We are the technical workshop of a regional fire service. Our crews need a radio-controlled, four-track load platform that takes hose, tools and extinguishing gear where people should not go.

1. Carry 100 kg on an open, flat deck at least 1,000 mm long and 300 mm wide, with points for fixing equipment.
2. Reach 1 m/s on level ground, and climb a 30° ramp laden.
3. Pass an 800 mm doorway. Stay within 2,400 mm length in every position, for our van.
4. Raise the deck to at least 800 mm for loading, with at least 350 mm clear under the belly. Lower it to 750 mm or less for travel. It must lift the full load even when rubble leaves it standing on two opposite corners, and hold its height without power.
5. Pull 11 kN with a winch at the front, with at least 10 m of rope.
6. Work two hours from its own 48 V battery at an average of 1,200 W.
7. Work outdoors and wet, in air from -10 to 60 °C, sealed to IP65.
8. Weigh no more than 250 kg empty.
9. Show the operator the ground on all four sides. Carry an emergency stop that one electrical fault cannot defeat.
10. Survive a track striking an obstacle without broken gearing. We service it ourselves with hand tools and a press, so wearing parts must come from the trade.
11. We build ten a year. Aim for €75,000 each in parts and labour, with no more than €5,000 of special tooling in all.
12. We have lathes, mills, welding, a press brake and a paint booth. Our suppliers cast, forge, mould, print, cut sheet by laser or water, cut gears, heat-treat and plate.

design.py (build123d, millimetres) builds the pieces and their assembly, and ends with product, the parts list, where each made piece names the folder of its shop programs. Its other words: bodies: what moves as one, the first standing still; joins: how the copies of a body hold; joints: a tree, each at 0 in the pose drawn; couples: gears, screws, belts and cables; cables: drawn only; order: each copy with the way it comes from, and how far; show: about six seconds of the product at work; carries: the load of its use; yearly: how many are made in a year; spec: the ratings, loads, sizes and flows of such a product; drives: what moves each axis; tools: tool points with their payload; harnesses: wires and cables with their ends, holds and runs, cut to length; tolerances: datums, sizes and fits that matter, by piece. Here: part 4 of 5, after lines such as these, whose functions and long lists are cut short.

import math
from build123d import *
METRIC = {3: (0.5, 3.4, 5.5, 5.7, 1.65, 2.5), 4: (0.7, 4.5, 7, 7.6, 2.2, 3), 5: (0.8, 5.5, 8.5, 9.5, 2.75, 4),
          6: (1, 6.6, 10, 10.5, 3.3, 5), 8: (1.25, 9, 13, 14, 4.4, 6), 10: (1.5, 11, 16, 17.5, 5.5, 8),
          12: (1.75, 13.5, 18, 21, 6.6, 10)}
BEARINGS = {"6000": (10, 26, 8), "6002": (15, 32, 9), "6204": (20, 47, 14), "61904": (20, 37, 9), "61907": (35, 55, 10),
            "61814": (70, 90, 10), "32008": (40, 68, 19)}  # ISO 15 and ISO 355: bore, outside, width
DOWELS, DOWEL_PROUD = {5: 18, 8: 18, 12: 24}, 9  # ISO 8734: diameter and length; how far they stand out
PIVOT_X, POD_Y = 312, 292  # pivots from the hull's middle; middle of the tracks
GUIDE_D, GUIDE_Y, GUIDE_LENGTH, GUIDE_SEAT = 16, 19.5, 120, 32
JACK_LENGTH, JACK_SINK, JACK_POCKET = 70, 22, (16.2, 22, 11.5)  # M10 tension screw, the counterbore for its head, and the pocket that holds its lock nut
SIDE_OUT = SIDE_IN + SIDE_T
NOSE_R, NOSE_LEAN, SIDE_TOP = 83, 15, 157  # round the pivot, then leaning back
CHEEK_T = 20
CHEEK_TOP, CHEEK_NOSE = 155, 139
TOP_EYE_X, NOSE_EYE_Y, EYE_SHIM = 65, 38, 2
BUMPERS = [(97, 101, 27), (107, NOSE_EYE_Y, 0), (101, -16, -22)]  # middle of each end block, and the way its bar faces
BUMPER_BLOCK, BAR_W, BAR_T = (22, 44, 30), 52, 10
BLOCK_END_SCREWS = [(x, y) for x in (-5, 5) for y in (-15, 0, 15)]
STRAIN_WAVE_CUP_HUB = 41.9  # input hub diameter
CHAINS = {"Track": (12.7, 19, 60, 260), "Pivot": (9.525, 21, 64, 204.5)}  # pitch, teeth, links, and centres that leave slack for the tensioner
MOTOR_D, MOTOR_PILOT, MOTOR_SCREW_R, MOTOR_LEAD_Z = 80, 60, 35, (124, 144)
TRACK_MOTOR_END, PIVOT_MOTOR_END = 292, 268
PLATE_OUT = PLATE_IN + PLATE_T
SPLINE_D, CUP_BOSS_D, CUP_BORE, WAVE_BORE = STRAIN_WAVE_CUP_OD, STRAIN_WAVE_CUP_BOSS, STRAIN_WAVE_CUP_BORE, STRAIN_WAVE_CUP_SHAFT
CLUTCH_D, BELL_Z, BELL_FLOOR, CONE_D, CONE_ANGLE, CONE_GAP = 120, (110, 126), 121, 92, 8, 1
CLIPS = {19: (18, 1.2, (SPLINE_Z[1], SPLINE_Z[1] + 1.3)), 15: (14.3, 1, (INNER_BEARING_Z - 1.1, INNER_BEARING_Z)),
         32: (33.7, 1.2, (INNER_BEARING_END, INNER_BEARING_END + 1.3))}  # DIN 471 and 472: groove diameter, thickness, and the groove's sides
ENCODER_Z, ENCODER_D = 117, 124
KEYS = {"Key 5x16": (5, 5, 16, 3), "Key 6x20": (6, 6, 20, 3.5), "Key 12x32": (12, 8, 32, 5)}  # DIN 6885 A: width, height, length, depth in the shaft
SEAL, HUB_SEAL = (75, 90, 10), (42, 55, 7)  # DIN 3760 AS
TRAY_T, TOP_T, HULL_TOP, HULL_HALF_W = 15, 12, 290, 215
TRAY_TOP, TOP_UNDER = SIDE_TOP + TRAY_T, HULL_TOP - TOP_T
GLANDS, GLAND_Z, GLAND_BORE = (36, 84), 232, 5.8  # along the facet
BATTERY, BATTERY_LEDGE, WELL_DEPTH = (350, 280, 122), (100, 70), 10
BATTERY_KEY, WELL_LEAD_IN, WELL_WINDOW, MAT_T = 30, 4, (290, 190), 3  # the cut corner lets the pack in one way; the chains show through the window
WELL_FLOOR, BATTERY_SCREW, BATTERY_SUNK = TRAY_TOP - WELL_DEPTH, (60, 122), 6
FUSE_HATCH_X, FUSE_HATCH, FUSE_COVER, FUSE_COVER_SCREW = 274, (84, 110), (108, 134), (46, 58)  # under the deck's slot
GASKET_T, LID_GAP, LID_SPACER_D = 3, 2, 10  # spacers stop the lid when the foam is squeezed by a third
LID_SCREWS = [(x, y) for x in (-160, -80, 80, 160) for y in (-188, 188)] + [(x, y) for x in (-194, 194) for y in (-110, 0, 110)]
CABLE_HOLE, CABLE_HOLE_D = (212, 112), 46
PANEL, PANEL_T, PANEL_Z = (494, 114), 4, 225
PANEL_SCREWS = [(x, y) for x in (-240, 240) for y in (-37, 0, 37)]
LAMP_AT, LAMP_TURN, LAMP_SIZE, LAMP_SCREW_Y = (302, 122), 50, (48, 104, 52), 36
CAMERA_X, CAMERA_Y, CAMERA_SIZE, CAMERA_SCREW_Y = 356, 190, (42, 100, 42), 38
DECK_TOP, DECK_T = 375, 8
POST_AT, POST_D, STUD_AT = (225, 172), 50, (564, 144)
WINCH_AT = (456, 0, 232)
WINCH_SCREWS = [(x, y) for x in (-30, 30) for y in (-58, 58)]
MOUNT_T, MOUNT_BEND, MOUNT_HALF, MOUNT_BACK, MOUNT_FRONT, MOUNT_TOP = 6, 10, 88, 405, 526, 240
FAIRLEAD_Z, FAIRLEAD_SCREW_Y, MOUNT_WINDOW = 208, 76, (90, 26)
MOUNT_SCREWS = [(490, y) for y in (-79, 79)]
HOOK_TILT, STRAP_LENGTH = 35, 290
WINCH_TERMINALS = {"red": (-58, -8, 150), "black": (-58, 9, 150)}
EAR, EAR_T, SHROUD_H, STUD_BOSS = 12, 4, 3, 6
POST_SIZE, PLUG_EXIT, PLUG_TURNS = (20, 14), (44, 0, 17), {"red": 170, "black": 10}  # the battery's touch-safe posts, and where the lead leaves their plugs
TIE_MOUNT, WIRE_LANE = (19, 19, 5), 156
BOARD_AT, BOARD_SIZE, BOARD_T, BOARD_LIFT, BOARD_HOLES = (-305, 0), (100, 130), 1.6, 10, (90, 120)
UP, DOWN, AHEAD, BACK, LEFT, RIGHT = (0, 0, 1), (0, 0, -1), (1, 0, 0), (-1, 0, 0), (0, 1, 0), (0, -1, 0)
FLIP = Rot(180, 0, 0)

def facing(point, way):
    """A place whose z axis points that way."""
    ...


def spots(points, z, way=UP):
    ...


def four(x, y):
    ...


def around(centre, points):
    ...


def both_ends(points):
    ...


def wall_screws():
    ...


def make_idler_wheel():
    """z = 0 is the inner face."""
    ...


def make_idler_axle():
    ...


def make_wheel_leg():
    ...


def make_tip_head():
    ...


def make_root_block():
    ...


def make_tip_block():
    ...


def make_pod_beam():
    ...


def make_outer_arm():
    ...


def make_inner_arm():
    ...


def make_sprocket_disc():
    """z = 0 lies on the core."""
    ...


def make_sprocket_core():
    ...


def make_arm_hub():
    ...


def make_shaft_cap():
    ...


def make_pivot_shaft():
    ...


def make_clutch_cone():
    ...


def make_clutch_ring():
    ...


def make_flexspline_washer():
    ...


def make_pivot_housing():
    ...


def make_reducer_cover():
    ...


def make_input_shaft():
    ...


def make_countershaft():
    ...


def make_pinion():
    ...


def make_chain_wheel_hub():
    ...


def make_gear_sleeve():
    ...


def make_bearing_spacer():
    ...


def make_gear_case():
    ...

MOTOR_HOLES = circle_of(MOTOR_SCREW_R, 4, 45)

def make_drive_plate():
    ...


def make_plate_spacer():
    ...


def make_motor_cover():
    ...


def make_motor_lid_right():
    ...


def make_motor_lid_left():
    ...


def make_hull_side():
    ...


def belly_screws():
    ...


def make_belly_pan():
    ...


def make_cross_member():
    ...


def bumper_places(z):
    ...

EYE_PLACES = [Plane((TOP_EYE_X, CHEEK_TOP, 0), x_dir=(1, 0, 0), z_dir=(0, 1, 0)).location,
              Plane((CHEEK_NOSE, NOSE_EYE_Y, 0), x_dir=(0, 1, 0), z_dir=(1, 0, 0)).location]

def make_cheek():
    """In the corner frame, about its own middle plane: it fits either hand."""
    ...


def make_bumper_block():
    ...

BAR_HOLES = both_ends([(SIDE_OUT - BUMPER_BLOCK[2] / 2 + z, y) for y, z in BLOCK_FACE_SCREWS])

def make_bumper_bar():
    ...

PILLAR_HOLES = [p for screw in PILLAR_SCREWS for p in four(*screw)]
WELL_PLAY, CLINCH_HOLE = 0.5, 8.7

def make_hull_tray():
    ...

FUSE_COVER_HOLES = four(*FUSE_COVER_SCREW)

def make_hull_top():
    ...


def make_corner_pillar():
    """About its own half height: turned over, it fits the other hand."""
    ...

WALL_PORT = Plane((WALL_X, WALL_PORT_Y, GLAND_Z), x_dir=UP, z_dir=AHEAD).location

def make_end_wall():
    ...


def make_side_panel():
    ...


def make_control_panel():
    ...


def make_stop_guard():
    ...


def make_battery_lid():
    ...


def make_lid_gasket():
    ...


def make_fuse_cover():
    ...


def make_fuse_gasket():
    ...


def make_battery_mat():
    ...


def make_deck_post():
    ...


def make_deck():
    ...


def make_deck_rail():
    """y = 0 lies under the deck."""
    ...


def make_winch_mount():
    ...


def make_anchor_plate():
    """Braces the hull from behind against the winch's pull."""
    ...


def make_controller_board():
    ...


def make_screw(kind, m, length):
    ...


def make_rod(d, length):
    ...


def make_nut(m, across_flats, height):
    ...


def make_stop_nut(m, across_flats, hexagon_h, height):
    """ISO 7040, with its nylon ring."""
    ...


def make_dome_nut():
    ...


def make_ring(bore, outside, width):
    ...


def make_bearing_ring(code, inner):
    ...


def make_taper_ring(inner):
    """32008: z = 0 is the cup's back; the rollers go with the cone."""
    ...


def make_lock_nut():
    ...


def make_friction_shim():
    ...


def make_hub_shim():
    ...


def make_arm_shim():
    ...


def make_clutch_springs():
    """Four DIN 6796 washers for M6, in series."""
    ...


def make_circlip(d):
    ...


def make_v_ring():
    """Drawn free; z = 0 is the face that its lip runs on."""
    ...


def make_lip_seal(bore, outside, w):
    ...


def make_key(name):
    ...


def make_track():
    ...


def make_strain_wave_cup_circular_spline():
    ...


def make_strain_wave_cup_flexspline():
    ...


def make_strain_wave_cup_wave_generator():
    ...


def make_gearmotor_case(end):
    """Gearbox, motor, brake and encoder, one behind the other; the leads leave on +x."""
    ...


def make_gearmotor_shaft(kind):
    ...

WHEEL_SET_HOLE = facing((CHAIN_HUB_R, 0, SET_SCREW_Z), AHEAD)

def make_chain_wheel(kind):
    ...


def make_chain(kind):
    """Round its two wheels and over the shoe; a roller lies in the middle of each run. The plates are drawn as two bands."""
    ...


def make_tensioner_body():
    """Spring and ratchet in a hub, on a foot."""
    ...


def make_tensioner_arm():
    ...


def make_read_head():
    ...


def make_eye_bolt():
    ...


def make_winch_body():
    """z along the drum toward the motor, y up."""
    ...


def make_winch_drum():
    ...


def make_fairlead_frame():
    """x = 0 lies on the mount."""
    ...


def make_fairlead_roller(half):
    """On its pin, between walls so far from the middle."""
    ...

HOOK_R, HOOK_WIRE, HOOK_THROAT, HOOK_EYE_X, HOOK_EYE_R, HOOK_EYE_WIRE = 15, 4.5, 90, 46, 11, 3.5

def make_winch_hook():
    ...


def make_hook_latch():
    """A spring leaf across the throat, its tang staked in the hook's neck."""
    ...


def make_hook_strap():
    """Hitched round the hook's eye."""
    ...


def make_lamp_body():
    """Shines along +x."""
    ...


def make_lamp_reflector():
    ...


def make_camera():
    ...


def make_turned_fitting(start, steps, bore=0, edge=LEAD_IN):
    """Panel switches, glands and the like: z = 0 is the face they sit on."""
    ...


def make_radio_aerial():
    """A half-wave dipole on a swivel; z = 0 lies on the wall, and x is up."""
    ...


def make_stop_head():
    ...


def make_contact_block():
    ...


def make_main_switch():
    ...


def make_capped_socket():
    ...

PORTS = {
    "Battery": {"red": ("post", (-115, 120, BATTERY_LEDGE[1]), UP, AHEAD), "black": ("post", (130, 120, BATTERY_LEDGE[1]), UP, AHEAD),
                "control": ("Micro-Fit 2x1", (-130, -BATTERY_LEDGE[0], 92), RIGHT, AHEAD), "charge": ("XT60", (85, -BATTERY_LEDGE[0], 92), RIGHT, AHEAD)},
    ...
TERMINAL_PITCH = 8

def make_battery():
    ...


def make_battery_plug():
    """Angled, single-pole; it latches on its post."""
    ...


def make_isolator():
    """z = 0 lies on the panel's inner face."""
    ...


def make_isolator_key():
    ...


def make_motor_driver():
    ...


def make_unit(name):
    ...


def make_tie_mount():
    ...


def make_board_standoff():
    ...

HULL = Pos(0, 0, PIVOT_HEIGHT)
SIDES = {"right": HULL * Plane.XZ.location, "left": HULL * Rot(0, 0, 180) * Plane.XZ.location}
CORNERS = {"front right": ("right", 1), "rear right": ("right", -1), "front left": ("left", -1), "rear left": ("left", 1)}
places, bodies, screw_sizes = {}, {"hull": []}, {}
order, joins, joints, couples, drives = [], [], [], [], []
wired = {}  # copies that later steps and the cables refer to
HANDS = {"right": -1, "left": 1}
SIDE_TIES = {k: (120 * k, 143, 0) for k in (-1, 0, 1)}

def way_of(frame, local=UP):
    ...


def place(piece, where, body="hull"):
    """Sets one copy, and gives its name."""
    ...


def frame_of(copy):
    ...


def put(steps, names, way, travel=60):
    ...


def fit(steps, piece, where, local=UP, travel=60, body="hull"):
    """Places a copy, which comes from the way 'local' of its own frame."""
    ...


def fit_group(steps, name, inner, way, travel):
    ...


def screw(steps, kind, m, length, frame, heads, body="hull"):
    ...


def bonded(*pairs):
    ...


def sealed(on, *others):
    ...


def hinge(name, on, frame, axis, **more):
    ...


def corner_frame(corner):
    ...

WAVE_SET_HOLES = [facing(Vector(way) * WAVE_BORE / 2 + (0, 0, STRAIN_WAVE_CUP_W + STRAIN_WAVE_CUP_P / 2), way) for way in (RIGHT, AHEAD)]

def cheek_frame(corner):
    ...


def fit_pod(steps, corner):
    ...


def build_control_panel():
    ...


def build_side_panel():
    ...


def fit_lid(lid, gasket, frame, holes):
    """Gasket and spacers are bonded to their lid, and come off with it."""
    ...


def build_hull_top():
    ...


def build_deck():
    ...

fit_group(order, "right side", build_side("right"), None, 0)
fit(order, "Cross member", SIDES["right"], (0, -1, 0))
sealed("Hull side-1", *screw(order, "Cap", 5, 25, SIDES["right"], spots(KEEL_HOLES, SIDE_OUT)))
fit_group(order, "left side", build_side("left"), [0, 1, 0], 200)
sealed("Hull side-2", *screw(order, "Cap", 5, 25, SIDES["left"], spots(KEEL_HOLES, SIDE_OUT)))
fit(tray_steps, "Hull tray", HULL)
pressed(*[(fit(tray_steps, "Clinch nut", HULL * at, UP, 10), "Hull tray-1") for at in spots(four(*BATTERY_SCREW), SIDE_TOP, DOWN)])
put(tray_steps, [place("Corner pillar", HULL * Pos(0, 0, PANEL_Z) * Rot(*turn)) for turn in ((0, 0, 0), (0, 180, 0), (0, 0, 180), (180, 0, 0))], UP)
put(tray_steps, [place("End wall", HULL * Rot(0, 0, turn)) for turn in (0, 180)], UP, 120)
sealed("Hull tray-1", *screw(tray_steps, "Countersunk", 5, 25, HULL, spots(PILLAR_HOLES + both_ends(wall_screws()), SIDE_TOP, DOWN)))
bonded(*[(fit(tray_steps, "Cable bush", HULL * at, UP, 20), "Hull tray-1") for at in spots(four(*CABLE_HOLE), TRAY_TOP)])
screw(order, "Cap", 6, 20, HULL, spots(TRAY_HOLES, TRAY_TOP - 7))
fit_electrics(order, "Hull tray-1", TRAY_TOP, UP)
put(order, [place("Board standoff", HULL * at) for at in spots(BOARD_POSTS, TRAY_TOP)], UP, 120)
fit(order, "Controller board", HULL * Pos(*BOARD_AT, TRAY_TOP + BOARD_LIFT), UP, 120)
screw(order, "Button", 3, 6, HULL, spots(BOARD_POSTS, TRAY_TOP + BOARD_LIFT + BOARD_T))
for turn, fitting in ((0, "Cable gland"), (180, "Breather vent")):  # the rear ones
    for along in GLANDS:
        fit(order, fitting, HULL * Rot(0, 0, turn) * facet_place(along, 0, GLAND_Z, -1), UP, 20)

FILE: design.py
for turn, fitting in ((0, "Breather vent"), (180, "Radio aerial")):  # the aerial is screwed in straight, then swivelled upright
    fit(order, fitting, HULL * Rot(0, 0, turn) * WALL_PORT, UP, 20)
pack_steps, PACK = [], HULL * Pos(0, 0, WELL_FLOOR + MAT_T)
bonded((fit(pack_steps, "Battery", PACK), fit(pack_steps, "Battery mat", HULL * Pos(0, 0, WELL_FLOOR), DOWN)))
fit_group(order, "battery", pack_steps, UP, 140)
screw(order, "Cap", 6, 80, PACK, spots(four(*BATTERY_SCREW), BATTERY_LEDGE[1] - BATTERY_SUNK))
for colour, turn in PLUG_TURNS.items():
    fit(order, f"Battery plug {colour}", PACK * Pos(*PORTS["Battery"][colour][1]) * Rot(0, 0, turn), UP, 20)
fit_group(order, "side panel", build_side_panel(), LEFT, 60)
fit_group(order, "control panel", build_control_panel(), RIGHT, 60)

# the hull is closed once it is wired; its seams, and the heads of the screws through them, are bedded in sealant
fit_group(order, "hull top", build_hull_top(), UP, 60)
sealed("Hull top-1", *screw(order, "Countersunk", 5, 20, HULL, spots(PILLAR_HOLES + both_ends(wall_screws()), HULL_TOP)))
for side_frame in SIDES.values():
    pan_name = fit(order, "Belly pan", side_frame, AHEAD, 460)
    sealed(pan_name, *screw(order, "Button", 5, 12, side_frame, belly_screws()))
for panel_name, side_frame in zip(("Control panel-1", "Side panel-1"), SIDES.values()):
    sealed(panel_name, *screw(order, "Button", 5, 12, side_frame * Pos(0, PANEL_Z, HULL_HALF_W), spots(PANEL_SCREWS, PANEL_T)))
PANS, FLANKS = ["Belly pan-1", "Belly pan-2"], ["Hull side-1", "Hull side-2"]
UPPER_RING = ["End wall-1", "Corner pillar-1", "Side panel-1", "Corner pillar-2", "End wall-2", "Corner pillar-3", "Control panel-1", "Corner pillar-4"]
for seam in (*[(pan, *FLANKS) for pan in PANS], ("Cross member-1", *PANS, *FLANKS), ("Hull tray-1", *PANS, *FLANKS, *UPPER_RING),
             ("Hull top-1", *UPPER_RING), *zip(UPPER_RING, UPPER_RING[1:] + UPPER_RING[:1])):
    sealed(*seam)
fit_lid("Battery lid", "Lid gasket", HULL * Pos(0, 0, HULL_TOP), LID_SCREWS)
fit_lid("Fuse cover", "Fuse gasket", HULL * Pos(FUSE_HATCH_X, 0, HULL_TOP), FUSE_COVER_HOLES)

# winch
FAIRLEAD = HULL * Pos(MOUNT_FRONT, 0, FAIRLEAD_Z)
WINCH = HULL * Pos(*WINCH_AT) * Plane.XZ.location
mount_steps = []
fit(mount_steps, "Winch mount", HULL)
put(mount_steps, [place("Fairlead frame", FAIRLEAD), *[place("Fairlead side roller", FAIRLEAD * Pos(45, s * 53, 0)) for s in (-1, 1)],
                  *[place("Fairlead cross roller", FAIRLEAD * facing((20, 0, s * 17), (0, 1, 0))) for s in (-1, 1)]], [1, 0, 0])
screw(mount_steps, "Cap", 8, 25, FAIRLEAD, [facing((8, s * FAIRLEAD_SCREW_Y, 0), AHEAD) for s in (-1, 1)])
put(mount_steps, [place("Fairlead nut", FAIRLEAD * facing((-MOUNT_T, s * FAIRLEAD_SCREW_Y, 0), BACK)) for s in (-1, 1)], BACK, 15)
fit_group(order, "winch mount", mount_steps, UP, 130)
screw(order, "Cap", 8, 20, HULL, spots(MOUNT_SCREWS, TRAY_TOP + MOUNT_T))
put(order, [place("Winch", WINCH), place("Winch drum", WINCH, "winch drum"),
            *[place(f"Terminal boot {colour}", WINCH * facing(tip, AHEAD)) for colour, tip in WINCH_TERMINALS.items()]], UP, 130)
screw(order, "Cap", 8, 30, HULL, spots(around(WINCH_AT, WINCH_SCREWS), SIDE_TOP, DOWN))
fit(order, "Anchor plate", HULL, BACK, 150)  # slides in under the rear aerial
screw(order, "Cap", 8, 25, HULL, spots(around((-WINCH_AT[0], 0), WINCH_SCREWS), SIDE_TOP, DOWN))
hinge("winch drum", "hull", WINCH, [0, -1, 0])  # the rope ends it after 57 turns, and is drawn wound in
drives.append({"joint": "winch drum", "by": ["Winch-1", "Winch drum-1"], "rated": 150, "peak": 300, "speed": 70, "brake": True})  # the peak gives 11 kN on the first layer

# bumpers, eyes and pods
for corner_name, (_, corner_end) in CORNERS.items():
    for x, y, turn in BUMPERS:
        block = corner_frame(corner_name) * Pos(corner_end * x, y, SIDE_OUT - BUMPER_BLOCK[2] / 2) * Rot(0, 0, turn if corner_end > 0 else 180 - turn)
        fit(order, "Bumper block", block, (1, 0, 0), 40)
        screw(order, "Cap", 4, 30, block, spots(BLOCK_END_SCREWS, BUMPER_BLOCK[2] / 2 + CHEEK_T))
for side_frame in SIDES.values():
    for block in bumper_places(0):
        bar = side_frame * Pos(PIVOT_X, 0, 0) * block * Plane((BUMPER_BLOCK[0] / 2, 0, 0), x_dir=UP, z_dir=(1, 0, 0)).location
        fit(order, "Bumper bar", bar, UP, 25)
        screw(order, "Cap", 4, 16, bar, spots(BAR_HOLES, BAR_T))
for corner_name in CORNERS:
    for eye in EYE_PLACES:
        fit(order, "Eye shim", cheek_frame(corner_name) * eye, UP, 10)
        wired[corner_name, "eye"] = fit(order, "Lifting eye", cheek_frame(corner_name) * eye * Pos(0, 0, EYE_SHIM), UP, 19)  # with thread lock
    fit_pod(order, corner_name)
fit_group(order, "deck", build_deck(), UP, 80)
screw(order, "Countersunk", 12, 30, HULL, spots(four(*POST_AT), DECK_TOP + 1.5))

# the hook is stowed in the left front eye
HOOK = HULL * Pos(PIVOT_X + CHEEK_NOSE + EYE_SHIM + 22.5, SIDE_OUT + CHEEK_T / 2, NOSE_EYE_Y) * Rot(0, -HOOK_TILT, 0) * Pos(12.5 - HOOK_WIRE + HOOK_R, 0, 0)
order.append({"put": [place("Winch hook", HOOK)], "path": [way_of(HOOK, move) for move in ((-5.5, 0, 0), (-12, -12, 0), (0, -30, 0), (60, 0, 0))]})
order.append({"put": [place("Hook latch", HOOK)], "in_place": "opened"})
order.append({"put": [place("Hook strap", Pos((HOOK * Pos(HOOK_EYE_X + HOOK_EYE_R - 0.2, 0, 0)).position))], "in_place": "tied"})
joins += [["Winch hook-1", wired["front left", "eye"], "linked"], ["Hook latch-1", "Winch hook-1", "stake"],
          ["Hook strap-1", "Winch hook-1", "tie"]]  # the latch comes fitted, and the strap is hitched by its sewn loop


harnesses = []


def points(frame, *spots_in_frame):
    return [[round(v, 2) for v in (frame * Pos(*p)).position] for p in spots_in_frame]


def end_on(copy, by, at, out, row=AHEAD, **more):
    """A wire's end, given in the piece's own coordinates."""
    frame = frame_of(copy)
    return {"on": copy, "by": by, "at": points(frame, at)[0], "out": way_of(frame, out), "row": way_of(frame, row), **more}


def port(copy, name, **more):
    by, at, out, row = PORTS[copy.rsplit("-", 1)[0]][name]
    lift = Vector(row) * STUD_BOSS if "ring" in by else Vector(out) * SHROUD_H
    return end_on(copy, by, Vector(at) + lift, out, row, **more, **({"pitch": TERMINAL_PITCH} if by == "ferrule" else {}))


def on_board(ref, **more):
    return {"board": "Controller board-1", "ref": ref, **more}


def tie(group, name, d):
    """Round a bundle of that diameter, on its mount."""
    frame = frame_of(wired[group, name])
    return {"tie": wired[group, name], "at": points(frame, (0, 0, TIE_MOUNT[2] + d / 2 + 0.2))[0], "along": way_of(frame, AHEAD)}


def harness(name, after, ends, runs, holds=None, **conductors):
    harnesses.append({"name": name, "after": after, "ends": ends, "holds": holds or {}, "runs": runs, **conductors})


def lead(name, after, a, b, way, wires=(), cable=None, cover=None, holds=None):
    """From one unit to another, pin to pin. Wires: (net, size and colour, amps)."""
    conductors = {"cables": [{**cable, "from": "a", "to": "b"}]} if cable else {
        "wires": [[net, f"a.{pin}", f"b.{pin}", size, amps] for pin, (net, size, amps) in enumerate(wires, 1)]}
    harness(name, after, {"a": a, "b": b}, [{"via": ["a", *way, "b"], **({"cover": cover} if cover else {})}], holds, **conductors)


def screened(prefix, nets):
    colours = ["brown", "white", "green", "yellow", "grey", "pink", "red", "blue", "black", "violet"]
    return {"kind": f"{len(nets)}x0.14 screened cable",
            "cores": [[f"{prefix} {net}", str(pin), str(pin), colour, 0.3 if "BRAKE" in net else 0.1] for pin, (net, colour) in enumerate(zip(nets, colours), 1)]}


def supply_pair(net, size, amps):
    return [(net, f"{size} red", amps), ("GND", f"{size} black", amps)]


ENCODER_NETS = ["5V", "0V", "CLK+", "CLK-", "DATA+", "DATA-"]
BUS = [("CANH", "AWG22 yellow", 0.1), ("CANL", "AWG22 green", 0.1), ("GND", "AWG22 black", 0.1), ("ENABLE", "AWG22 orange", 0.1)]
COAX = {"kind": "RG316 coax", "d": 2.5, "amps": 0.2}
BY_LENGTH = {"keyed": "sleeve marks, and leads that reach one socket only"}
OPEN_HULL, TOP_READY = "@control panel", wired[TOP_UNDER, "front"]


def wire_corner(corner):
    side, end = CORNERS[corner]
    driver, after = wired[corner, "driver"], wired[corner, "Pivot"]
    via = lambda *way: points(SIDES[side], *[(end * x, y, z) for x, y, z in way])
    for kind, channel, size, amps, phases, feedback in (
            ("Track", -end, "2.5", 18, [100, *via((140, 82, 120))], [135, *via((155, 82, 134))]),
            ("Pivot", end, "1.5", 10, [170, *via((200, 8, 124), (236, 55, 118))], [175, *via((195, 10, 144), (220, 60, 132))])):
        name, outlets = f"{corner} {kind.lower()}", [end_on(wired[corner, kind], "lead", (MOTOR_D / 2, 0, z), AHEAD, LEFT) for z in MOTOR_LEAD_Z]
        lead(f"{name} phases", after, outlets[0], port(driver, ("phases", channel), **BY_LENGTH), phases, cover="braid",
             wires=[(f"{name} {phase}", f"{size} mm2 silicone {colour}", amps) for phase, colour in zip("UVW", ("brown", "black", "grey"))])
        lead(f"{name} feedback", after, outlets[1], port(driver, ("feedback", channel), **BY_LENGTH), feedback,
             cable=screened(name, ENCODER_NETS + ["BRAKE+", "BRAKE-", "TEMP+", "TEMP-"]))
    lead(f"{corner} pod angle", after, end_on(wired[corner, "encoder"], "lead", (0, 0, 26), UP), port(driver, "encoder"),
         [125, *via((202, 36, 110))], cable=screened(f"{corner} pod", ENCODER_NETS))


def wire_side(side, bus_plug, front_length, rear_length):
    """Each driver has a fused feed of its own. Both come down at the front and the bus at the rear; the far ones run along the hull side."""
    front, rear, end = wired[f"front {side}", "driver"], wired[f"rear {side}", "driver"], CORNERS[f"front {side}"][1]
    via = lambda *way: points(HULL, *[(x, HANDS[side] * y, z) for x, y, z in way])
    feed = lambda corner: supply_pair(f"+48V {corner}", "AWG8 silicone", 25)
    harness(f"{side} link", wired[f"rear {side}", "Pivot"],
            {"block": port("Distribution block-1", f"rear {side}", after=OPEN_HULL), "rear power": port(rear, "power", **BY_LENGTH),
             "front bus": port(front, ("bus", -end), **BY_LENGTH), "rear bus": port(rear, ("bus", end), **BY_LENGTH)},
            [{"via": ["t-1", 122, "t0", 122, "t1"], "cover": "braid"}, ["block", rear_length, *via((204, 80, 200), (203, 118, 165), (170, 140, 136)), f"t{end}"],
             ["rear power", 122, *via((-182, 136, 122)), f"t{-end}"],
             ["front bus", 98, *via((156, 122, 136)), f"t{end}"], ["rear bus", 98, *via((-156, 122, 136)), f"t{-end}"]],
            {f"t{k}": tie(side, k, 13) for k in SIDE_TIES},
            wires=[[net, f"{a}.{pin}", f"{b}.{pin}", size, amps] for a, b, wires in (("block", "rear power", feed(f"rear {side}")), ("front bus", "rear bus", BUS))
                   for pin, (net, size, amps) in enumerate(wires, 1)])
    lead(f"{side} power feed", OPEN_HULL, port("Distribution block-1", f"front {side}"), port(front, "power", **BY_LENGTH),
         [front_length, *via((222, 86, 198), (221, 114, 160))], feed(f"front {side}"), cover="braid")
    lead(f"{side} bus feed", OPEN_HULL, on_board(bus_plug, keyed="coded housing; the two bus plugs may change places"), port(rear, ("bus", -end), **BY_LENGTH),
         [180, *via((-250, 82, 215), (-222, 108, 165))], BUS, cover="twisted")


def wire_hull_top(side, lamp_plug, lamps, cameras):
    """The lamps of one side, and the cameras whose cables run with theirs."""
    s = HANDS[side]
    via = lambda *way: points(HULL, *[(x, s * y, z) for x, y, z in way])
    ends = {"board": on_board(lamp_plug, keyed="the two lamp plugs may change places"),
            **{name: end_on(lamp, "JST XA 2", (0, 0, 0), DOWN) for name, lamp in zip(("head", "tail"), lamps)}}
    runs = [["board", 155, *via((-335, 48, 225), (-305, 24, 246)), "t0", 78, *via((-302, 105, 266)), "tail"],
            ["t0", 108, "t1", 124, "t2", 122, "t3", 122, "t4", 110, "t5", 95, *via((288, 122, 264)), "head"],
            ["t2", 148, *via((-60, 172, 258), (-20, 186, 254)), side]]
    holds = {f"t{k}": tie(TOP_UNDER, f"{side} {k}", 5) for k in range(6)}
    for name, camera in cameras.items():
        ends.update({name: end_on(camera, "SMA", (0, 0, 0), DOWN), f"{name} input": port("Radio router-1", name, **BY_LENGTH)})
        runs.append([f"{name} input", *([163, *via((-200, 130, 264))] if name == "front" else [148, *via((-188, 122, 264))]), "t2"])
    if "front" in cameras:
        holds["t6"] = tie(TOP_UNDER, "front", COAX["d"])
        runs.append(["t5", 95, "t6", 125, *via((335, 10, 255)), "front"])
    harness(f"{side} lamps and cameras", TOP_READY, ends, runs, holds, cables=[{**COAX, "from": name, "to": f"{name} input"} for name in cameras],
            wires=[["+12V_LAMPS", "board.1", "head.1", "0.5 mm2 red", 0.85], [f"HEAD_{side[0].upper()}", "board.2", "head.2", "0.5 mm2 white", 0.85],
                   ["+12V_LAMPS", "board.3", "tail.1", "0.5 mm2 red", 0.85], [f"TAIL_{side[0].upper()}", "board.4", "tail.2", "0.5 mm2 grey", 0.85]])


for corner_name in CORNERS:
    wire_corner(corner_name)
wire_side("right", "J3", 210, 290)
wire_side("left", "J4", 172, 250)
wire_hull_top("right", "J5", ("Lamp-4", "Lamp-3"), {"right": "Camera-4"})
wire_hull_top("left", "J6", ("Lamp-1", "Lamp-2"), {"left": "Camera-2", "front": "Camera-1"})
lead("rear camera", TOP_READY, end_on("Camera-3", "SMA", (0, 0, 0), DOWN), port("Radio router-1", "rear", **BY_LENGTH), [115, *points(HULL, (-330, 0, 254))], cable=COAX)
for number, (hand, length, *via) in enumerate((("rear", 195, (-310, -78, 240), (-258, -98, 250)), ("left", 200, (-190, 184, 254), (-228, 125, 250))), 1):
    lead(f"{hand} aerial", OPEN_HULL, end_on(f"Radio aerial-{number}", "lead", (0, 0, -10), DOWN), port("Radio router-1", f"{hand} aerial", **BY_LENGTH),
         [length, *points(HULL, *via)], cable=COAX)
lead("radio link", OPEN_HULL, on_board("J2"), port("Radio router-1", "link"), [125, *points(HULL, (-296, -30, 228))], cover="braid",
     wires=supply_pair("+12V_RADIO", "AWG22", 1.7) + [("RADIO_TX", "AWG22 yellow", 0.01), ("RADIO_RX", "AWG22 green", 0.01)])

battery_end = {colour: end_on(f"Battery plug {colour}-1", "lead", PLUG_EXIT, AHEAD, LEFT) for colour in PLUG_TURNS}
for lead_name, from_end, to_end, net_name, lead_way in (
        ("battery plus", battery_end["red"], port("Main fuse-1", "in"), "BAT+", [165, *points(HULL, (-184, 162, 236))]),
        ("fuse to isolator", port("Main fuse-1", "out"), port("Isolator-1", "in"), "+48V fused", [55]),
        ("isolator to contactor", port("Isolator-1", "out"), port("Main contactor-1", "in"), "+48V isolated", [55]),
        ("contactor to block", port("Main contactor-1", "out"), port("Distribution block-1", "plus"), "+48V", [170, *points(HULL, (272, 156, 226))]),
        ("battery minus", battery_end["black"], port("Distribution block-1", "minus"), "GND", [125, *points(HULL, (238, 116, 234))])):
    lead(lead_name, OPEN_HULL, from_end, to_end, lead_way, [(net_name, "35 mm2 silicone " + ("black" if net_name == "GND" else "red"), 122)])
for pole, conductor in zip(("plus", "minus"), supply_pair("+48V winch", "6 mm2 silicone", 22)):
    lead(f"winch {pole}", OPEN_HULL, port("Distribution block-1", f"winch {pole}"), port("Winch relay-1", pole), [42], [conductor])
for colour, gland, inside, outside in (("black", "Cable gland-1", 100, [120, *points(HULL, (345, -194, 234))]), ("red", "Cable gland-2", 73, [56])):
    lead(f"winch motor {colour}", OPEN_HULL, port("Winch relay-1", colour), end_on("Winch-1", "screw", WINCH_TERMINALS[colour], BACK, UP, after="Winch-1"),
         [inside, "gland", *outside], [(f"winch {colour}", f"6 mm2 silicone {colour}", 22)],
         holds={"gland": {"by": gland, "at": points(frame_of(gland), (0, 0, 12))[0], "along": way_of(frame_of(gland))}})
lead("charging", OPEN_HULL, end_on("Charging socket-1", "solder", (0, 0, -18), DOWN, pitch=TERMINAL_PITCH), port("Battery-1", "charge"), [90],
     supply_pair("CHARGE+", "2.5 mm2 silicone", 15))
harness("control supply", OPEN_HULL,
        {"battery": port("Battery-1", "control"), "switch": end_on("Main switch-1", "ferrule", (0, 0, -30), DOWN, LEFT, pitch=TERMINAL_PITCH),
         "converter": port("Converter-1", "in")},
        [["battery", 41, "fork", 54, "switch"], ["fork", 180, *points(HULL, (-160, -172, 232), (-186, -130, 200)), "t", 90, *points(HULL, (-192, -36, 218)), "converter"]],
        {"fork": {"at": points(HULL, (-128, -150, 250))[0], "along": RIGHT}, "t": tie(TRAY_TOP, "supply", 3.4)},
        wires=[["+48V control", "battery.1", "switch.1", "0.75 mm2 red", 2], ["+48V switched", "switch.2", "converter.1", "0.75 mm2 orange", 2],
               ["GND", "battery.2", "converter.2", "0.75 mm2 black", 2]])
lead("board supply", OPEN_HULL, port("Converter-1", "out"), on_board("J1"), [80, *points(HULL, (-240, 22, 226))], supply_pair("+12V", "AWG16", 6))
harness("panel and winch control", OPEN_HULL,
        {"panel": on_board("J7"), "enable": on_board("J11"), "winch": on_board("J8"), "relay": port("Winch relay-1", "coils"),
         "service": end_on("Service socket-1", "solder", (0, 0, -18), DOWN, LEFT, pitch=4), "start": end_on("Start button-1", "solder", (0, 0, -20), DOWN, pitch=5),
         **{name: end_on("Emergency stop contacts-1", "ferrule", (x, 0, -44), DOWN, LEFT, pitch=TERMINAL_PITCH) for name, x in (("stop", -6), ("second stop", 6))}},
        [["panel", 100, *points(HULL, (-312, -80, 208)), "t0"], ["winch", 95, *points(HULL, (-296, -80, 208)), "t0"],
         ["enable", 118, *points(HULL, (-328, -80, 216)), "t0"], ["t2", 128, *points(HULL, (-14, -150, 214)), "second stop"],
         {"via": ["t0", 122, *points(HULL, (-232, -152, 182)), "t1", 82, "t2", 90, "t3", 90, "t4", 82, "t5"], "cover": "braid"},
         ["t1", 105, "service"], ["t2", 105, *points(HULL, (-58, -165, 225)), "start"], ["t2", 115, *points(HULL, (-20, -152, 215)), "stop"],
         ["t5", 195, *points(HULL, (225, -145, 215), (265, -92, 248)), "relay"]],
        {f"t{k}": tie(TRAY_TOP, f"right {k}", d) for k, d in enumerate((9, 9, 8, 4, 4, 4))},
        cables=[{"kind": "2x0.25 cable", "from": "enable", "to": "second stop", "cores": [["+12V_STOP", "1", "1", "brown", 0.2], ["ENABLE", "3", "2", "white", 0.2]]}],
        wires=[["+12V_COILS", "panel.1", "stop.1", "AWG22 red", 0.7], ["+12V_SAFE", "panel.2", "stop.2", "AWG22 orange", 0.7],
               ["START", "panel.3", "start.1", "AWG22 white", 0.01], ["GND", "panel.4", "start.2", "AWG22 black", 0.01],
               ["CANH", "panel.5", "service.1", "AWG22 yellow", 0.1], ["CANL", "panel.6", "service.2", "AWG22 green", 0.1],
               ["GND", "panel.7", "service.3", "AWG22 black", 0.2], ["+12V_SERVICE", "panel.8", "service.4", "AWG22 red", 0.2],
               ["+12V_SAFE", "winch.1", "relay.1", "AWG22 orange", 0.35], ["WIND", "winch.3", "relay.2", "AWG22 blue", 0.35],
               ["UNWIND", "winch.5", "relay.3", "AWG22 violet", 0.35]])
lead("contactor coil", OPEN_HULL, on_board("J9", keyed="coded housing"), port("Main contactor-1", "coil"),
     [95, *points(HULL, (-295, 82, 208)), "t0", 122, *points(HULL, (-232, 152, 181)), "t1", 82, "t2", 90, "t3", 90, "t4", 45],
     [("+12V_SAFE", "AWG22 orange", 0.35), ("COIL", "AWG22 brown", 0.35), ("OPEN", "AWG22 white", 0.01), ("GND", "AWG22 black", 0.01)],
     cover="twisted", holds={f"t{k}": tie(TRAY_TOP, f"left {k}", 4) for k in range(5)})


def copies(piece, shape):
    return [where * shape for where in places[piece]]


def screws(piece):
    return copies(piece, make_screw(*screw_sizes[piece]))


if __name__ == "__main__":
    assembly = Compound(children=[
        *copies("Idler wheel", make_idler_wheel()),  # Idler wheel
        *copies("Sprocket disc", make_sprocket_disc()),  # Sprocket disc
        *copies("Pod beam", make_pod_beam()),  # Pod beam
        *copies("Gear case", make_gear_case()),  # Gear case
        *copies("Hull side", make_hull_side()),  # Hull side
        *copies("Hull tray", make_hull_tray()),  # Hull tray
        *copies("Hull top", make_hull_top()),  # Hull top
        *copies("Corner pillar", make_corner_pillar()),  # Corner pillar
        *copies("End wall", make_end_wall()),  # End wall
        *copies("Belly pan", make_belly_pan()),  # Belly pan
        *copies("Wheel leg", make_wheel_leg()),  # Wheel leg
        *copies("Tip head", make_tip_head()),  # Tip head
        *copies("Root block", make_root_block()),  # Root block
        *copies("Tip block", make_tip_block()),  # Tip block
        *copies("Cheek", make_cheek()),  # Cheek
        *copies("Bumper block", make_bumper_block()),  # Bumper block
        *copies("Bumper bar", make_bumper_bar()),  # Bumper bar
        *copies("Motor cover", make_motor_cover()),  # Motor cover
        *copies("Motor lid right", make_motor_lid_right()),  # Motor lid right
        *copies("Motor lid left", make_motor_lid_left()),  # Motor lid left
        *copies("Side panel", make_side_panel()),  # Side panel
        *copies("Control panel", make_control_panel()),  # Control panel
        *copies("Stop guard", make_stop_guard()),  # Stop guard
        *copies("Battery lid", make_battery_lid()),  # Battery lid
        *copies("Deck post", make_deck_post()),  # Deck post
        *copies("Deck", make_deck()),  # Deck
        *copies("Deck rail", make_deck_rail()),  # Deck rail
        *copies("Outer arm", make_outer_arm()),  # Outer arm
        *copies("Inner arm", make_inner_arm()),  # Inner arm
        *copies("Sprocket core", make_sprocket_core()),  # Sprocket core
        *copies("Pivot housing", make_pivot_housing()),  # Pivot housing
        *copies("Reducer cover", make_reducer_cover()),  # Reducer cover
        *copies("Drive plate", make_drive_plate()),  # Drive plate
        *copies("Plate spacer", make_plate_spacer()),  # Plate spacer
        *copies("Cross member", make_cross_member()),  # Cross member
        *copies("Pivot shaft", make_pivot_shaft()),  # Pivot shaft
        *copies("Input shaft", make_input_shaft()),  # Input shaft
        *copies("Countershaft", make_countershaft()),  # Countershaft
        *copies("Pinion", make_pinion()),  # Pinion
        *copies("Flexspline washer", make_flexspline_washer()),  # Flexspline washer
        *copies("Gear sleeve", make_gear_sleeve()),  # Gear sleeve
        *copies("Arm hub", make_arm_hub()),  # Arm hub
        *copies("Chain wheel hub", make_chain_wheel_hub()),  # Chain wheel hub
        *copies("Bearing spacer", make_bearing_spacer()),  # Bearing spacer
        *copies("Winch mount", make_winch_mount()),  # Winch mount
        *copies("Anchor plate", make_anchor_plate()),  # Anchor plate
        *copies("Shaft cap", make_shaft_cap()),  # Shaft cap
        *copies("Clutch cone", make_clutch_cone()),  # Clutch cone
        *copies("Clutch ring", make_clutch_ring()),  # Clutch ring
        *copies("Idler axle", make_idler_axle()),  # Idler axle
        *copies("Lid gasket", make_lid_gasket()),  # Lid gasket
        *copies("Fuse cover", make_fuse_cover()),  # Fuse cover
        *copies("Fuse gasket", make_fuse_gasket()),  # Fuse gasket
        *copies("Battery mat", make_battery_mat()),  # Battery mat
        *copies("Controller board", make_controller_board()),  # Controller board
        *copies("Rubber track", make_track()),  # Rubber track
        *copies("Circular spline", make_strain_wave_cup_circular_spline()),  # Circular spline
        *copies("Flexspline", make_strain_wave_cup_flexspline()),  # Flexspline
        *copies("Wave generator", make_strain_wave_cup_wave_generator()),  # Wave generator
        *copies("Track gearmotor", make_gearmotor_case(TRACK_MOTOR_END)),  # Track gearmotor
        *copies("Track gearmotor shaft", make_gearmotor_shaft("Track")),  # Track gearmotor shaft
        *copies("Pivot gearmotor", make_gearmotor_case(PIVOT_MOTOR_END)),  # Pivot gearmotor
        *copies("Pivot gearmotor shaft", make_gearmotor_shaft("Pivot")),  # Pivot gearmotor shaft
        *copies("Tensioner body", make_tensioner_body()),  # Tensioner body
        *copies("Tensioner arm", make_tensioner_arm()),  # Tensioner arm
        *copies("Track chain wheel", make_chain_wheel("Track")),  # Track chain wheel
        *copies("Track chain", make_chain("Track")),  # Track chain
        *copies("Pivot chain wheel", make_chain_wheel("Pivot")),  # Pivot chain wheel
        *copies("Pivot chain", make_chain("Pivot")),  # Pivot chain
        *copies("Pivot encoder ring", make_ring(CLUTCH_D, ENCODER_D, 10)),  # Pivot encoder ring
        *copies("Pivot encoder head", make_read_head()),  # Pivot encoder head
        *copies("Lock nut", make_lock_nut()),  # Lock nut
        *copies("Shaft seal", make_lip_seal(*SEAL)),  # Shaft seal
        *copies("Hub seal", make_lip_seal(*HUB_SEAL)),  # Hub seal
        *copies("Friction shim", make_friction_shim()),  # Friction shim
        *copies("Hub shim", make_hub_shim()),  # Hub shim
        *copies("Arm shim", make_arm_shim()),  # Arm shim
        *copies("Clutch springs", make_clutch_springs()),  # Clutch springs
        *copies("V-ring", make_v_ring()),  # V-ring
        *copies("Circlip 15", make_circlip(15)),  # Circlip 15
        *copies("Circlip 19", make_circlip(19)),  # Circlip 19
        *copies("Circlip 32", make_circlip(32)),  # Circlip 32
        *copies("Encoder nut", make_nut(12, 15, 2.5)),  # Encoder nut
        *copies("Dowel pin 5", make_rod(5, DOWELS[5])),  # Dowel pin 5
        *copies("Dowel pin 8", make_rod(8, DOWELS[8])),  # Dowel pin 8
        *copies("Dowel pin 12", make_rod(12, DOWELS[12])),  # Dowel pin 12
        *copies("Cable bush", make_turned_fitting(-TRAY_T - 2, [(CABLE_HOLE_D, 0), (CABLE_HOLE_D + 8, 2)], CABLE_HOLE_D - 4)),  # Cable bush
        *copies("Lid spacer", make_ring(5.3, LID_SPACER_D, LID_GAP)),  # Lid spacer
        *copies("Guide rod", make_rod(GUIDE_D - 0.03, GUIDE_LENGTH)),  # Guide rod
        *copies("Tension screw", make_screw("Cap", 10, JACK_LENGTH)),  # Tension screw
        *copies("Tension nut", make_stop_nut(10, 16, 8.4, 11.4)),  # Tension nut
        *copies("Tie rod", make_rod(5, 152)),  # Tie rod
        *copies("Dome nut", make_dome_nut()),  # Dome nut
        *copies("Pinion washer", make_ring(5.3, 20, 1.5)),  # Pinion washer
        *copies("Deck washer", make_ring(10.5, 28, 4)),  # Deck washer
        *copies("Eye shim", make_ring(10.5, 20, EYE_SHIM)),  # Eye shim
        *copies("Lifting eye", make_eye_bolt()),  # Lifting eye
        *copies("Winch", make_winch_body()),  # Winch
        *copies("Winch drum", make_winch_drum()),  # Winch drum
        *copies("Terminal boot red", make_turned_fitting(0, [(11, 5), (15, 17)], 8)),  # Terminal boot red
        *copies("Terminal boot black", make_turned_fitting(0, [(11, 5), (15, 17)], 8)),  # Terminal boot black
        *copies("Fairlead frame", make_fairlead_frame()),  # Fairlead frame
        *copies("Fairlead nut", make_stop_nut(8, 13, 6.8, 9.2)),  # Fairlead nut
        *copies("Fairlead side roller", make_fairlead_roller(32)),  # Fairlead side roller
        *copies("Fairlead cross roller", make_fairlead_roller(62)),  # Fairlead cross roller
        *copies("Winch hook", make_winch_hook()),  # Winch hook
        *copies("Hook latch", make_hook_latch()),  # Hook latch
        *copies("Hook strap", make_hook_strap()),  # Hook strap
        *copies("Lamp", make_lamp_body()),  # Lamp
        *copies("Lamp reflector", make_lamp_reflector()),  # Lamp reflector
        *copies("Camera", make_camera()),  # Camera
        *copies("Emergency stop body", make_turned_fitting(-13, [(22, 0), (29.5, 11)])),  # Emergency stop body
        *copies("Emergency stop head", make_stop_head()),  # Emergency stop head
        *copies("Emergency stop nut", make_ring(22, 29, 6)),  # Emergency stop nut
        *copies("Emergency stop contacts", make_contact_block()),  # Emergency stop contacts
        *copies("Main switch", make_main_switch()),  # Main switch
        *copies("Main switch nut", make_ring(22, 29, 6)),  # Main switch nut
        *copies("Start button", make_turned_fitting(-20, [(16, 0), (21, 4), (13, 6)])),  # Start button
        *copies("Start button nut", make_nut(16, 19, 3)),  # Start button nut
        *copies("Service socket", make_capped_socket()),  # Service socket
        *copies("Charging socket", make_capped_socket()),  # Charging socket
        *copies("Cable gland", make_turned_fitting(-8, [(12, 0), (17, 4), (13, 6), (16, 15), (12, 18)], GLAND_BORE)),  # Cable gland
        *copies("Radio aerial", make_radio_aerial()),  # Radio aerial
        *copies("Aerial nut", make_nut(12, 17, 5)),  # Aerial nut
        *copies("Breather vent", make_turned_fitting(-8, [(12, 0), (17, 7)])),  # Breather vent
        *copies("Battery", make_battery()),  # Battery
        *copies("Battery plug red", make_battery_plug()),  # Battery plug red
        *copies("Battery plug black", make_battery_plug()),  # Battery plug black
        *copies("Clinch nut", make_turned_fitting(-0.9, [(CLINCH_HOLE, 0), (11, 4)], 6, 0.1)),  # Clinch nut
        *copies("Isolator", make_isolator()),  # Isolator
        *copies("Isolator nut", make_nut(22, 27, 5)),  # Isolator nut
        *copies("Isolator key", make_isolator_key()),  # Isolator key
        *copies("Motor driver", make_motor_driver()),  # Motor driver
        *copies("Distribution block", make_unit("Distribution block")),  # Distribution block
        *copies("Main fuse", make_unit("Main fuse")),  # Main fuse
        *copies("Main contactor", make_unit("Main contactor")),  # Main contactor
        *copies("Winch relay", make_unit("Winch relay")),  # Winch relay
        *copies("Converter", make_unit("Converter")),  # Converter
        *copies("Radio router", make_unit("Radio router")),  # Radio router
        *copies("Tie mount", make_tie_mount()),  # Tie mount
        *copies("Board standoff", make_board_standoff()),  # Board standoff
        *copies("Key 5x16", make_key("Key 5x16")),  # Key 5x16
        *copies("Key 6x20", make_key("Key 6x20")),  # Key 6x20
        *copies("Key 12x32", make_key("Key 12x32")),  # Key 12x32
        *copies("Bearing 6000 outer ring", make_bearing_ring("6000", False)),  # Bearing 6000 outer ring
        *copies("Bearing 6000 inner ring", make_bearing_ring("6000", True)),  # Bearing 6000 inner ring
        *copies("Bearing 6002 outer ring", make_bearing_ring("6002", False)),  # Bearing 6002 outer ring
        *copies("Bearing 6002 inner ring", make_bearing_ring("6002", True)),  # Bearing 6002 inner ring
        *copies("Bearing 6204 outer ring", make_bearing_ring("6204", False)),  # Bearing 6204 outer ring
        *copies("Bearing 6204 inner ring", make_bearing_ring("6204", True)),  # Bearing 6204 inner ring
        *copies("Bearing 32008 outer ring", make_taper_ring(False)),  # Bearing 32008 outer ring
        *copies("Bearing 32008 inner ring", make_taper_ring(True)),  # Bearing 32008 inner ring
        *copies("Bearing 61904 outer ring", make_bearing_ring("61904", False)),  # Bearing 61904 outer ring
        *copies("Bearing 61904 inner ring", make_bearing_ring("61904", True)),  # Bearing 61904 inner ring
        *copies("Bearing 61907 outer ring", make_bearing_ring("61907", False)),  # Bearing 61907 outer ring
        *copies("Bearing 61907 inner ring", make_bearing_ring("61907", True)),  # Bearing 61907 inner ring
        *copies("Bearing 61814 outer ring", make_bearing_ring("61814", False)),  # Bearing 61814 outer ring
        *copies("Bearing 61814 inner ring", make_bearing_ring("61814", True)),  # Bearing 61814 inner ring
        *screws("Button screw M3x6, thread lock"),  # Button screw M3x6, thread lock
        *screws("Button screw M3x10, thread lock"),  # Button screw M3x10, thread lock
        *screws("Button screw M4x12, thread lock"),  # Button screw M4x12, thread lock
        *screws("Button screw M4x16, thread lock"),  # Button screw M4x16, thread lock
        *screws("Button screw M5x10, thread lock"),  # Button screw M5x10, thread lock
        *screws("Button screw M5x12, thread lock"),  # Button screw M5x12, thread lock
        *screws("Button screw M5x35, thread lock"),  # Button screw M5x35, thread lock
        *screws("Button screw M6x30, thread lock"),  # Button screw M6x30, thread lock
        *screws("Button screw M10x12, thread lock"),  # Button screw M10x12, thread lock
        *screws("Cap screw M4x16, thread lock"),  # Cap screw M4x16, thread lock
        *screws("Cap screw M4x30, thread lock"),  # Cap screw M4x30, thread lock
        *screws("Cap screw M5x16, thread lock"),  # Cap screw M5x16, thread lock
        *screws("Cap screw M5x25, thread lock"),  # Cap screw M5x25, thread lock
        *screws("Cap screw M6x16 class 12.9, thread lock"),  # Cap screw M6x16 class 12.9, thread lock
        *screws("Cap screw M6x20 class 12.9, thread lock"),  # Cap screw M6x20 class 12.9, thread lock
        *screws("Cap screw M6x30 class 12.9, thread lock"),  # Cap screw M6x30 class 12.9, thread lock
        *screws("Cap screw M6x80 class 12.9, thread lock"),  # Cap screw M6x80 class 12.9, thread lock
        *screws("Cap screw M8x20 class 12.9, thread lock"),  # Cap screw M8x20 class 12.9, thread lock
        *screws("Cap screw M8x25 class 12.9, thread lock"),  # Cap screw M8x25 class 12.9, thread lock
        *screws("Cap screw M8x30 class 12.9, thread lock"),  # Cap screw M8x30 class 12.9, thread lock
        *screws("Cap screw M8x40 class 12.9, thread lock"),  # Cap screw M8x40 class 12.9, thread lock
        *screws("Cap screw M12x30, thread lock"),  # Cap screw M12x30, thread lock
        *screws("Countersunk screw M5x16, thread lock"),  # Countersunk screw M5x16, thread lock
        *screws("Countersunk screw M5x20, thread lock"),  # Countersunk screw M5x20, thread lock
        *screws("Countersunk screw M5x25, thread lock"),  # Countersunk screw M5x25, thread lock
        *screws("Countersunk screw M8x25, thread lock"),  # Countersunk screw M8x25, thread lock
        *screws("Countersunk screw M12x30, thread lock"),  # Countersunk screw M12x30, thread lock
        *screws("Set screw M5x8, thread lock"),  # Set screw M5x8, thread lock
        *screws("Set screw M5x10, thread lock"),  # Set screw M5x10, thread lock
        *screws("Set screw M8x20, thread lock"),  # Set screw M8x20, thread lock
    ])

ALLOY, BENT_ALLOY, SHAFT_STEEL, STAINLESS = "aluminium 6061-T6", "aluminium 5052-H32", "alloy steel 42CrMo4", "stainless steel 303"
RED, BLACK = "#b3161f anodised aluminium", "#1d1d1f anodised aluminium"
MADE = [(ALLOY, RED, ["Idler wheel", "Sprocket disc", "Pod beam", "Gear case", "Hull side", "Hull tray", "Hull top", "Corner pillar"]),
        (BENT_ALLOY, RED, ["End wall"]),
        (BENT_ALLOY, BLACK, ["Belly pan"]),
        (ALLOY, BLACK, ["Wheel leg", "Tip head", "Root block", "Tip block", "Cheek", "Bumper block", "Bumper bar", "Motor cover", "Motor lid right",
                        "Motor lid left", "Side panel", "Control panel", "Stop guard", "Battery lid", "Fuse cover", "Deck post", "Deck", "Deck rail"]),
        ("aluminium 7075-T6", BLACK, ["Outer arm", "Inner arm"]),
        ("aluminium 7075-T6", "aluminium", ["Sprocket core"]),
        (ALLOY, "aluminium", ["Pivot housing", "Reducer cover", "Drive plate", "Plate spacer", "Cross member", "Bearing spacer"]),
        (SHAFT_STEEL, "blackened steel", ["Pivot shaft", "Input shaft", "Countershaft", "Pinion", "Chain wheel hub", "Flexspline washer", "Clutch ring"]),
        (SHAFT_STEEL, "nickel", ["Gear sleeve", "Arm hub"]),
        ("structural steel S355", "#1d1d1f paint", ["Winch mount", "Anchor plate", "Shaft cap"]),
        ("phosphor bronze", "bronze", ["Clutch cone"]),
        (STAINLESS, "stainless steel", ["Idler axle"]),
        ("foam", "dark grey foam", ["Lid gasket", "Fuse gasket"]),  # closed-cell EPDM
        ("cork", "cork", ["Battery mat"]),
        ("FR4", "green plastic", ["Controller board"])]


def thread(male, d, pitch, where, length):
    """From a place, down its z axis."""
    return {"male": male, "d": d, "pitch": pitch, "from": list(where.position), "to": list((where * Pos(0, 0, -length)).position)}


def tapped_holes(m, holes, depth):
    return [thread(False, m, METRIC[m][0], hole, depth) for hole in holes]


def bought(name, material, finish, grams, threads=None):
    return {"bought": name, "material": material, "finish": finish, "grams": grams, **({"threads": threads} if threads else {})}


WAVE_SET = "strain wave reducer, high-torque cup component set 45, 160 to 1, 523 N m"
TRACK_GEARMOTOR = "brushless planetary gear motor 80 mm, 48 V 750 W, 3500 rpm (4500 at most), 20 to 1, 39 N m, shaft splined to order, encoder, thermistor, spring brake 3.2 N m"
PIVOT_GEARMOTOR = "brushless planetary gear motor 80 mm, 48 V 400 W, 3000 rpm, 9 to 1, 11 N m, encoder, thermistor, spring brake 1.3 N m"
ENCODER = "magnetic encoder ring 124, bore 120, and M12 read head, absolute 18 bit"
TENSIONER = "automatic chain tensioner, sprung arm 70 with non-return ratchet and PA46 shoe"
WINCH_UNIT = "electric winch 48 V 900 W, 11 kN, planetary gearbox 150 to 1, load brake, suppressed motor, 12 m of 5 mm wire rope"
FAIRLEAD_UNIT, LAMP_UNIT = "four-roller winch fairlead", "LED work lamp 12 V 10 W, IP67"
STOP_UNIT = "emergency stop button 22 mm, 30 mm low head, twist release, 2 NC, IP67"
SWITCH_UNIT, START_UNIT = "rotary switch 58 V 10 A, 22 mm, IP67", "stainless push button 16 mm, 1 NO, IP67"
BATTERY_UNIT = "lithium-ion battery 48 V 60 Ah, 150 A, with BMS protection, thermistors, keyed touch-safe power plugs, charge port and fused 5 A control outlet"
ISOLATOR_UNIT = "battery isolator switch 58 V 250 A with removable key, 22 mm, IP67"
ORIGIN = Pos(0, 0, 0)
motor_threads = tapped_holes(6, spots(MOTOR_HOLES, PLATE_OUT, DOWN), 15)
BOUGHT = {
    "Rubber track": bought("endless rubber track belt 120 wide, 29 pitches of 61, steel cords, guide horns", "rubber", "#4a443d rubber", 3720),
    "Circular spline": bought(WAVE_SET, "cast iron", "grey steel", 1150),
    "Flexspline": bought(WAVE_SET, "alloy steel", "bright steel", 460),

    "Wave generator": bought(WAVE_SET, "bearing steel", "bright steel", 690, tapped_holes(5, [hole * FLIP for hole in WAVE_SET_HOLES], (STRAIN_WAVE_CUP_HUB - WAVE_BORE) / 2)),
    "Track gearmotor": bought(TRACK_GEARMOTOR, "steel", "black paint", 4770, motor_threads),
    "Track gearmotor shaft": bought(TRACK_GEARMOTOR, "steel", "bright steel", 130),
    "Pivot gearmotor": bought(PIVOT_GEARMOTOR, "steel", "black paint", 3670, motor_threads),
    "Pivot gearmotor shaft": bought(PIVOT_GEARMOTOR, "steel", "bright steel", 130),
    "Track chain wheel": bought("plate wheel 08B-1, 19 teeth, bored 28 and drilled for six M5 countersunk screws", "steel C45", "grey steel", 200),
    "Pivot chain wheel": bought("sprocket 06B-1, 21 teeth, bore 15, keyway 5", "steel C45", "grey steel", 190, tapped_holes(5, [WHEEL_SET_HOLE], 8.2)),
    "Track chain": bought(f"lube-free roller chain 08B-1 with sintered bushes, simplex, {CHAINS['Track'][2]} pitches", "steel", "grey steel", 530),
    "Pivot chain": bought(f"lube-free roller chain 06B-1 with sintered bushes, simplex, {CHAINS['Pivot'][2]} pitches", "steel", "grey steel", 250),
    "Tensioner body": bought(TENSIONER, "steel", "zinc steel", 45),
    "Tensioner arm": bought(TENSIONER, "pa6", "black plastic", 28),
    "Clutch springs": bought("stack of four conical spring washers DIN 6796 M6, 8 high when free, 2.8 kN as fitted", "spring steel", "blackened steel", 5.7),
    "Pivot encoder ring": bought(ENCODER, "steel", "blackened steel", 50),
    "Pivot encoder head": bought(ENCODER, "stainless steel", "stainless steel", 25, [thread(True, 12, 1, Pos(0, 0, 18), 18)]),
    "Lock nut": bought("self-locking shaft nut KM8, M40 x 1.5", "steel", "bright steel", 85, [thread(False, 40, 1.5, Pos(0, 0, 9), 9)]),
    "Shaft seal": bought("rotary shaft seal 75 x 90 x 10, type AS, FKM", "rubber", "black rubber", 42),
    "Hub seal": bought("rotary shaft seal 42 x 55 x 7, type AS, FKM", "rubber", "black rubber", 16),
    "Friction shim": bought("diamond-coated friction shim 32.5 x 71.5 x 0.2, eight holes on 54", "steel", "nickel", 4),
    "Hub shim": bought("diamond-coated friction shim 44.5 x 72 x 0.2, twelve holes on 59", "steel", "nickel", 3.2),
    "Arm shim": bought("diamond-coated friction shim 60 x 60 x 0.2, eight holes", "steel", "nickel", 5),
    "V-ring": bought("V-ring seal V-45A, FKM", "rubber", "black rubber", 6),
    **{f"Circlip {d}": {**bought(f"{kind} {d} x {CLIPS[d][1]}", "spring steel", "blackened steel", grams), "flexible": True}
       for kind, d, grams in (("shaft circlip DIN 471", 15, 0.7), ("shaft circlip DIN 471", 19, 1.2), ("bore circlip DIN 472", 32, 2.2))},
    "Encoder nut": bought("hex lock nut M12x1, 15 across flats, 2.5 high", "brass", "nickel", 1.9, [thread(False, 12, 1, Pos(0, 0, 2.5), 2.5)]),
    **{f"Dowel pin {d}": bought(f"hardened dowel pin {d} m6 x {length}, steel, ISO 8734", "hardened steel, 60 HRC", "ground steel", round(0.0062 * d * d * length, 1))
       for d, length in DOWELS.items()},
    "Cable bush": bought("flanged cable bush 42 x 46 x 17, EPDM", "rubber", "black rubber", 7),
    "Lid spacer": bought("round spacer 5.3 x 10 x 2", "aluminium", "aluminium", 0.3),
    "Guide rod": bought("ground and black-nitrided shaft 16 f7 x 120", "alloy steel 42CrMo4", "blackened steel", 189),
    "Tension screw": bought(f"socket cap screw M10 x {JACK_LENGTH}, threaded to the head, stainless A2", "stainless steel 304", "stainless steel", 48,
                            [thread(True, 10, 1.5, ORIGIN, JACK_LENGTH)]),
    "Tension nut": {"bought": "ISO7040 M10", "finish": "stainless steel"},
    "Tie rod": {"bought": "ROD M5x152", "finish": "stainless steel"},
    "Dome nut": {"bought": "DIN1587 M5", "finish": "stainless steel"},
    "Pinion washer": bought("large washer 5.3 x 20 x 1.5", "steel", "zinc steel", 3.4),
    "Deck washer": bought("thick washer DIN 6340 10.5 x 28 x 4, stainless A2", "stainless steel 304", "stainless steel", 16),
    "Eye shim": {"bought": "ISO7089 M10", "finish": "stainless steel"},
    "Lifting eye": bought("eye bolt DIN580 M10, 230 kg, stainless A2", "stainless steel 304", "stainless steel", 93, [thread(True, 10, 1.5, ORIGIN, 17)]),
    "Winch": bought(WINCH_UNIT, "aluminium", "black paint", 4700, tapped_holes(8, [facing((x, TRAY_TOP + MOUNT_T - WINCH_AT[2], z), (0, -1, 0)) for x, z in WINCH_SCREWS], 14)),
    "Winch drum": bought(WINCH_UNIT, "steel", "zinc steel", 1900),
    **{f"Terminal boot {colour}": bought(WINCH_UNIT, "rubber", f"{colour} rubber", 2) for colour in WINCH_TERMINALS},
    "Fairlead frame": bought(FAIRLEAD_UNIT, "steel", "black paint", 700),
    "Fairlead nut": {"bought": "ISO7040 M8", "finish": "zinc steel"},
    "Fairlead side roller": bought(FAIRLEAD_UNIT, "steel", "zinc steel", 130),
    "Fairlead cross roller": bought(FAIRLEAD_UNIT, "steel", "zinc steel", 240),
    "Winch hook": bought("forged winch hook, 15 kN", "steel", "zinc steel", 60),
    "Hook latch": {**bought("spring latch for the winch hook", "stainless spring steel 301", "stainless steel", 0.9), "flexible": True},
    "Hook strap": bought("winch hook strap, polyester webbing", "fabric", "#d81e22 fabric", 15),
    "Lamp": bought(LAMP_UNIT, "aluminium", "black paint", 280, tapped_holes(5, spots([(0, -LAMP_SCREW_Y), (0, LAMP_SCREW_Y)], 0, DOWN), 15)),
    "Lamp reflector": bought(LAMP_UNIT, "PC", "chrome", 12),
    "Camera": bought("sealed video camera 12 V 2 W, powered over its coax, IP67", "aluminium", "black paint", 190, tapped_holes(5, spots([(0, -CAMERA_SCREW_Y), (0, CAMERA_SCREW_Y)], 0, DOWN), 15)),
    "Emergency stop body": bought(STOP_UNIT, "pa6", "black plastic", 14, [thread(True, 22, 1.5, ORIGIN, 13)]),
    "Emergency stop head": bought(STOP_UNIT, "pa6", "red plastic", 9),
    "Emergency stop nut": bought(STOP_UNIT, "pa6", "grey plastic", 4, [thread(False, 22, 1.5, Pos(0, 0, 6), 6)]),
    "Emergency stop contacts": bought(STOP_UNIT, "pa6", "grey plastic", 28),
    "Main switch": bought(SWITCH_UNIT, "pa6", "black plastic", 35, [thread(True, 22, 1.5, ORIGIN, 30)]),
    "Main switch nut": bought(SWITCH_UNIT, "pa6", "grey plastic", 4, [thread(False, 22, 1.5, Pos(0, 0, 6), 6)]),
    "Start button": bought(START_UNIT, "stainless steel 304", "stainless steel", 18, [thread(True, 16, 1, ORIGIN, 20)]),
    "Start button nut": bought(START_UNIT, "stainless steel 304", "stainless steel", 3, [thread(False, 16, 1, Pos(0, 0, 3), 3)]),
    "Service socket": bought("capped flange socket, 4 poles, IP67", "aluminium", "black plastic", 40),
    "Charging socket": bought("capped flange charging socket, 2 poles, 58 V 20 A, IP67", "aluminium", "black plastic", 45),
    "Cable gland": bought("nickel-plated cable gland M12 x 1.5 with O-ring, IP68", "brass", "nickel", 14, [thread(True, 12, 1.5, ORIGIN, 8)]),
    "Radio aerial": bought("swivel dipole antenna 2.4 GHz, M12 bulkhead with O-ring, IP67", "pa6", "black plastic", 25, [thread(True, 12, 1.5, ORIGIN, 10)]),
    "Aerial nut": bought("hex lock nut M12x1.5, 17 across flats, 5 high", "brass", "nickel", 5.8, [thread(False, 12, 1.5, Pos(0, 0, 5), 5)]),
    "Breather vent": bought("membrane vent plug M12 x 1.5, IP67", "pa6", "black plastic", 3, [thread(True, 12, 1.5, ORIGIN, 8)]),
    "Battery": bought(BATTERY_UNIT, "aluminium", "#27477a paint", 20000),
    **{f"Battery plug {colour}": bought(BATTERY_UNIT, "pa6", f"{colour} plastic", 45) for colour in PLUG_TURNS},
    "Clinch nut": {"bought": "CLINCH M6", "finish": "zinc steel"},
    "Isolator": bought(ISOLATOR_UNIT, "pa6", "black plastic", 190, [thread(True, 22, 1.5, ORIGIN, 16)]),
    "Isolator nut": bought(ISOLATOR_UNIT, "pa6", "black plastic", 2, [thread(False, 22, 1.5, Pos(0, 0, 5), 5)]),
    "Isolator key": bought(ISOLATOR_UNIT, "pa6", "red plastic", 12),
    "Motor driver": bought("two-channel brushless motor driver 60 V 2 x 40 A, CAN, thermistor inputs, brake outputs, safe torque off and safe brake input", "aluminium", "#30343a paint", 420),
    "Distribution block": bought("two-pole distribution block 58 V 200 A with branch fuses, 4 x 40 A and 30 A", "pa6", "grey plastic", 320),
    "Main fuse": bought("main fuse 58 V 150 A in its holder", "pa6", "black plastic", 90),
    "Main contactor": bought("DC contactor 48 V 200 A with precharge and mirror contact, coil 12 V 4 W", "pa6", "black plastic", 420),
    "Winch relay": bought("sealed reversing relay 48 V 60 A, coils 12 V 4 W", "pa6", "black plastic", 330),
    "Converter": bought("DC-DC converter 48 V to 12 V 120 W, fused input", "aluminium", "aluminium", 190),
    "Radio router": bought("radio link 2.4 GHz with four video inputs and two external antennas in diversity, 12 V 12 W", "aluminium", "aluminium", 130),
    "Tie mount": bought("bonded cable tie mount 19 x 19", "pa6", "black plastic", 0.8),
    "Board standoff": bought("hexagon standoff M3 x 10, male-female, 5.5 across flats", "brass", "nickel", 2,
                             [thread(True, 3, 0.5, ORIGIN, 6), thread(False, 3, 0.5, Pos(0, 0, BOARD_LIFT), 8)]),
    **{name: bought("parallel key DIN 6885 A {} x {} x {}".format(*size), "steel C45", "bright steel", round(0.0074 * math.prod(size[:3]), 1)) for name, size in KEYS.items()},
    **{f"Bearing {code} {ring} ring": {"bought": f"BEARING {code}"} for code in ("6000", "6002") for ring in ("outer", "inner")},
    **{f"Bearing {code} {ring} ring": bought("{} bearing {}, {} x {} x {}".format(kind, code, *BEARINGS[code]), "bearing steel 100Cr6", "ground steel", grams)
       for kind, code, weights in (("taper roller", "32008", (89, 181)), ("sealed ball", "61907", (50, 28)), ("sealed ball", "61814", (85, 52)),
                                   ("sealed ball", "61904", (24, 13)), ("sealed (2RS, C3) ball", "6204", (68, 39)))
       for ring, grams in zip(("outer", "inner"), weights)},
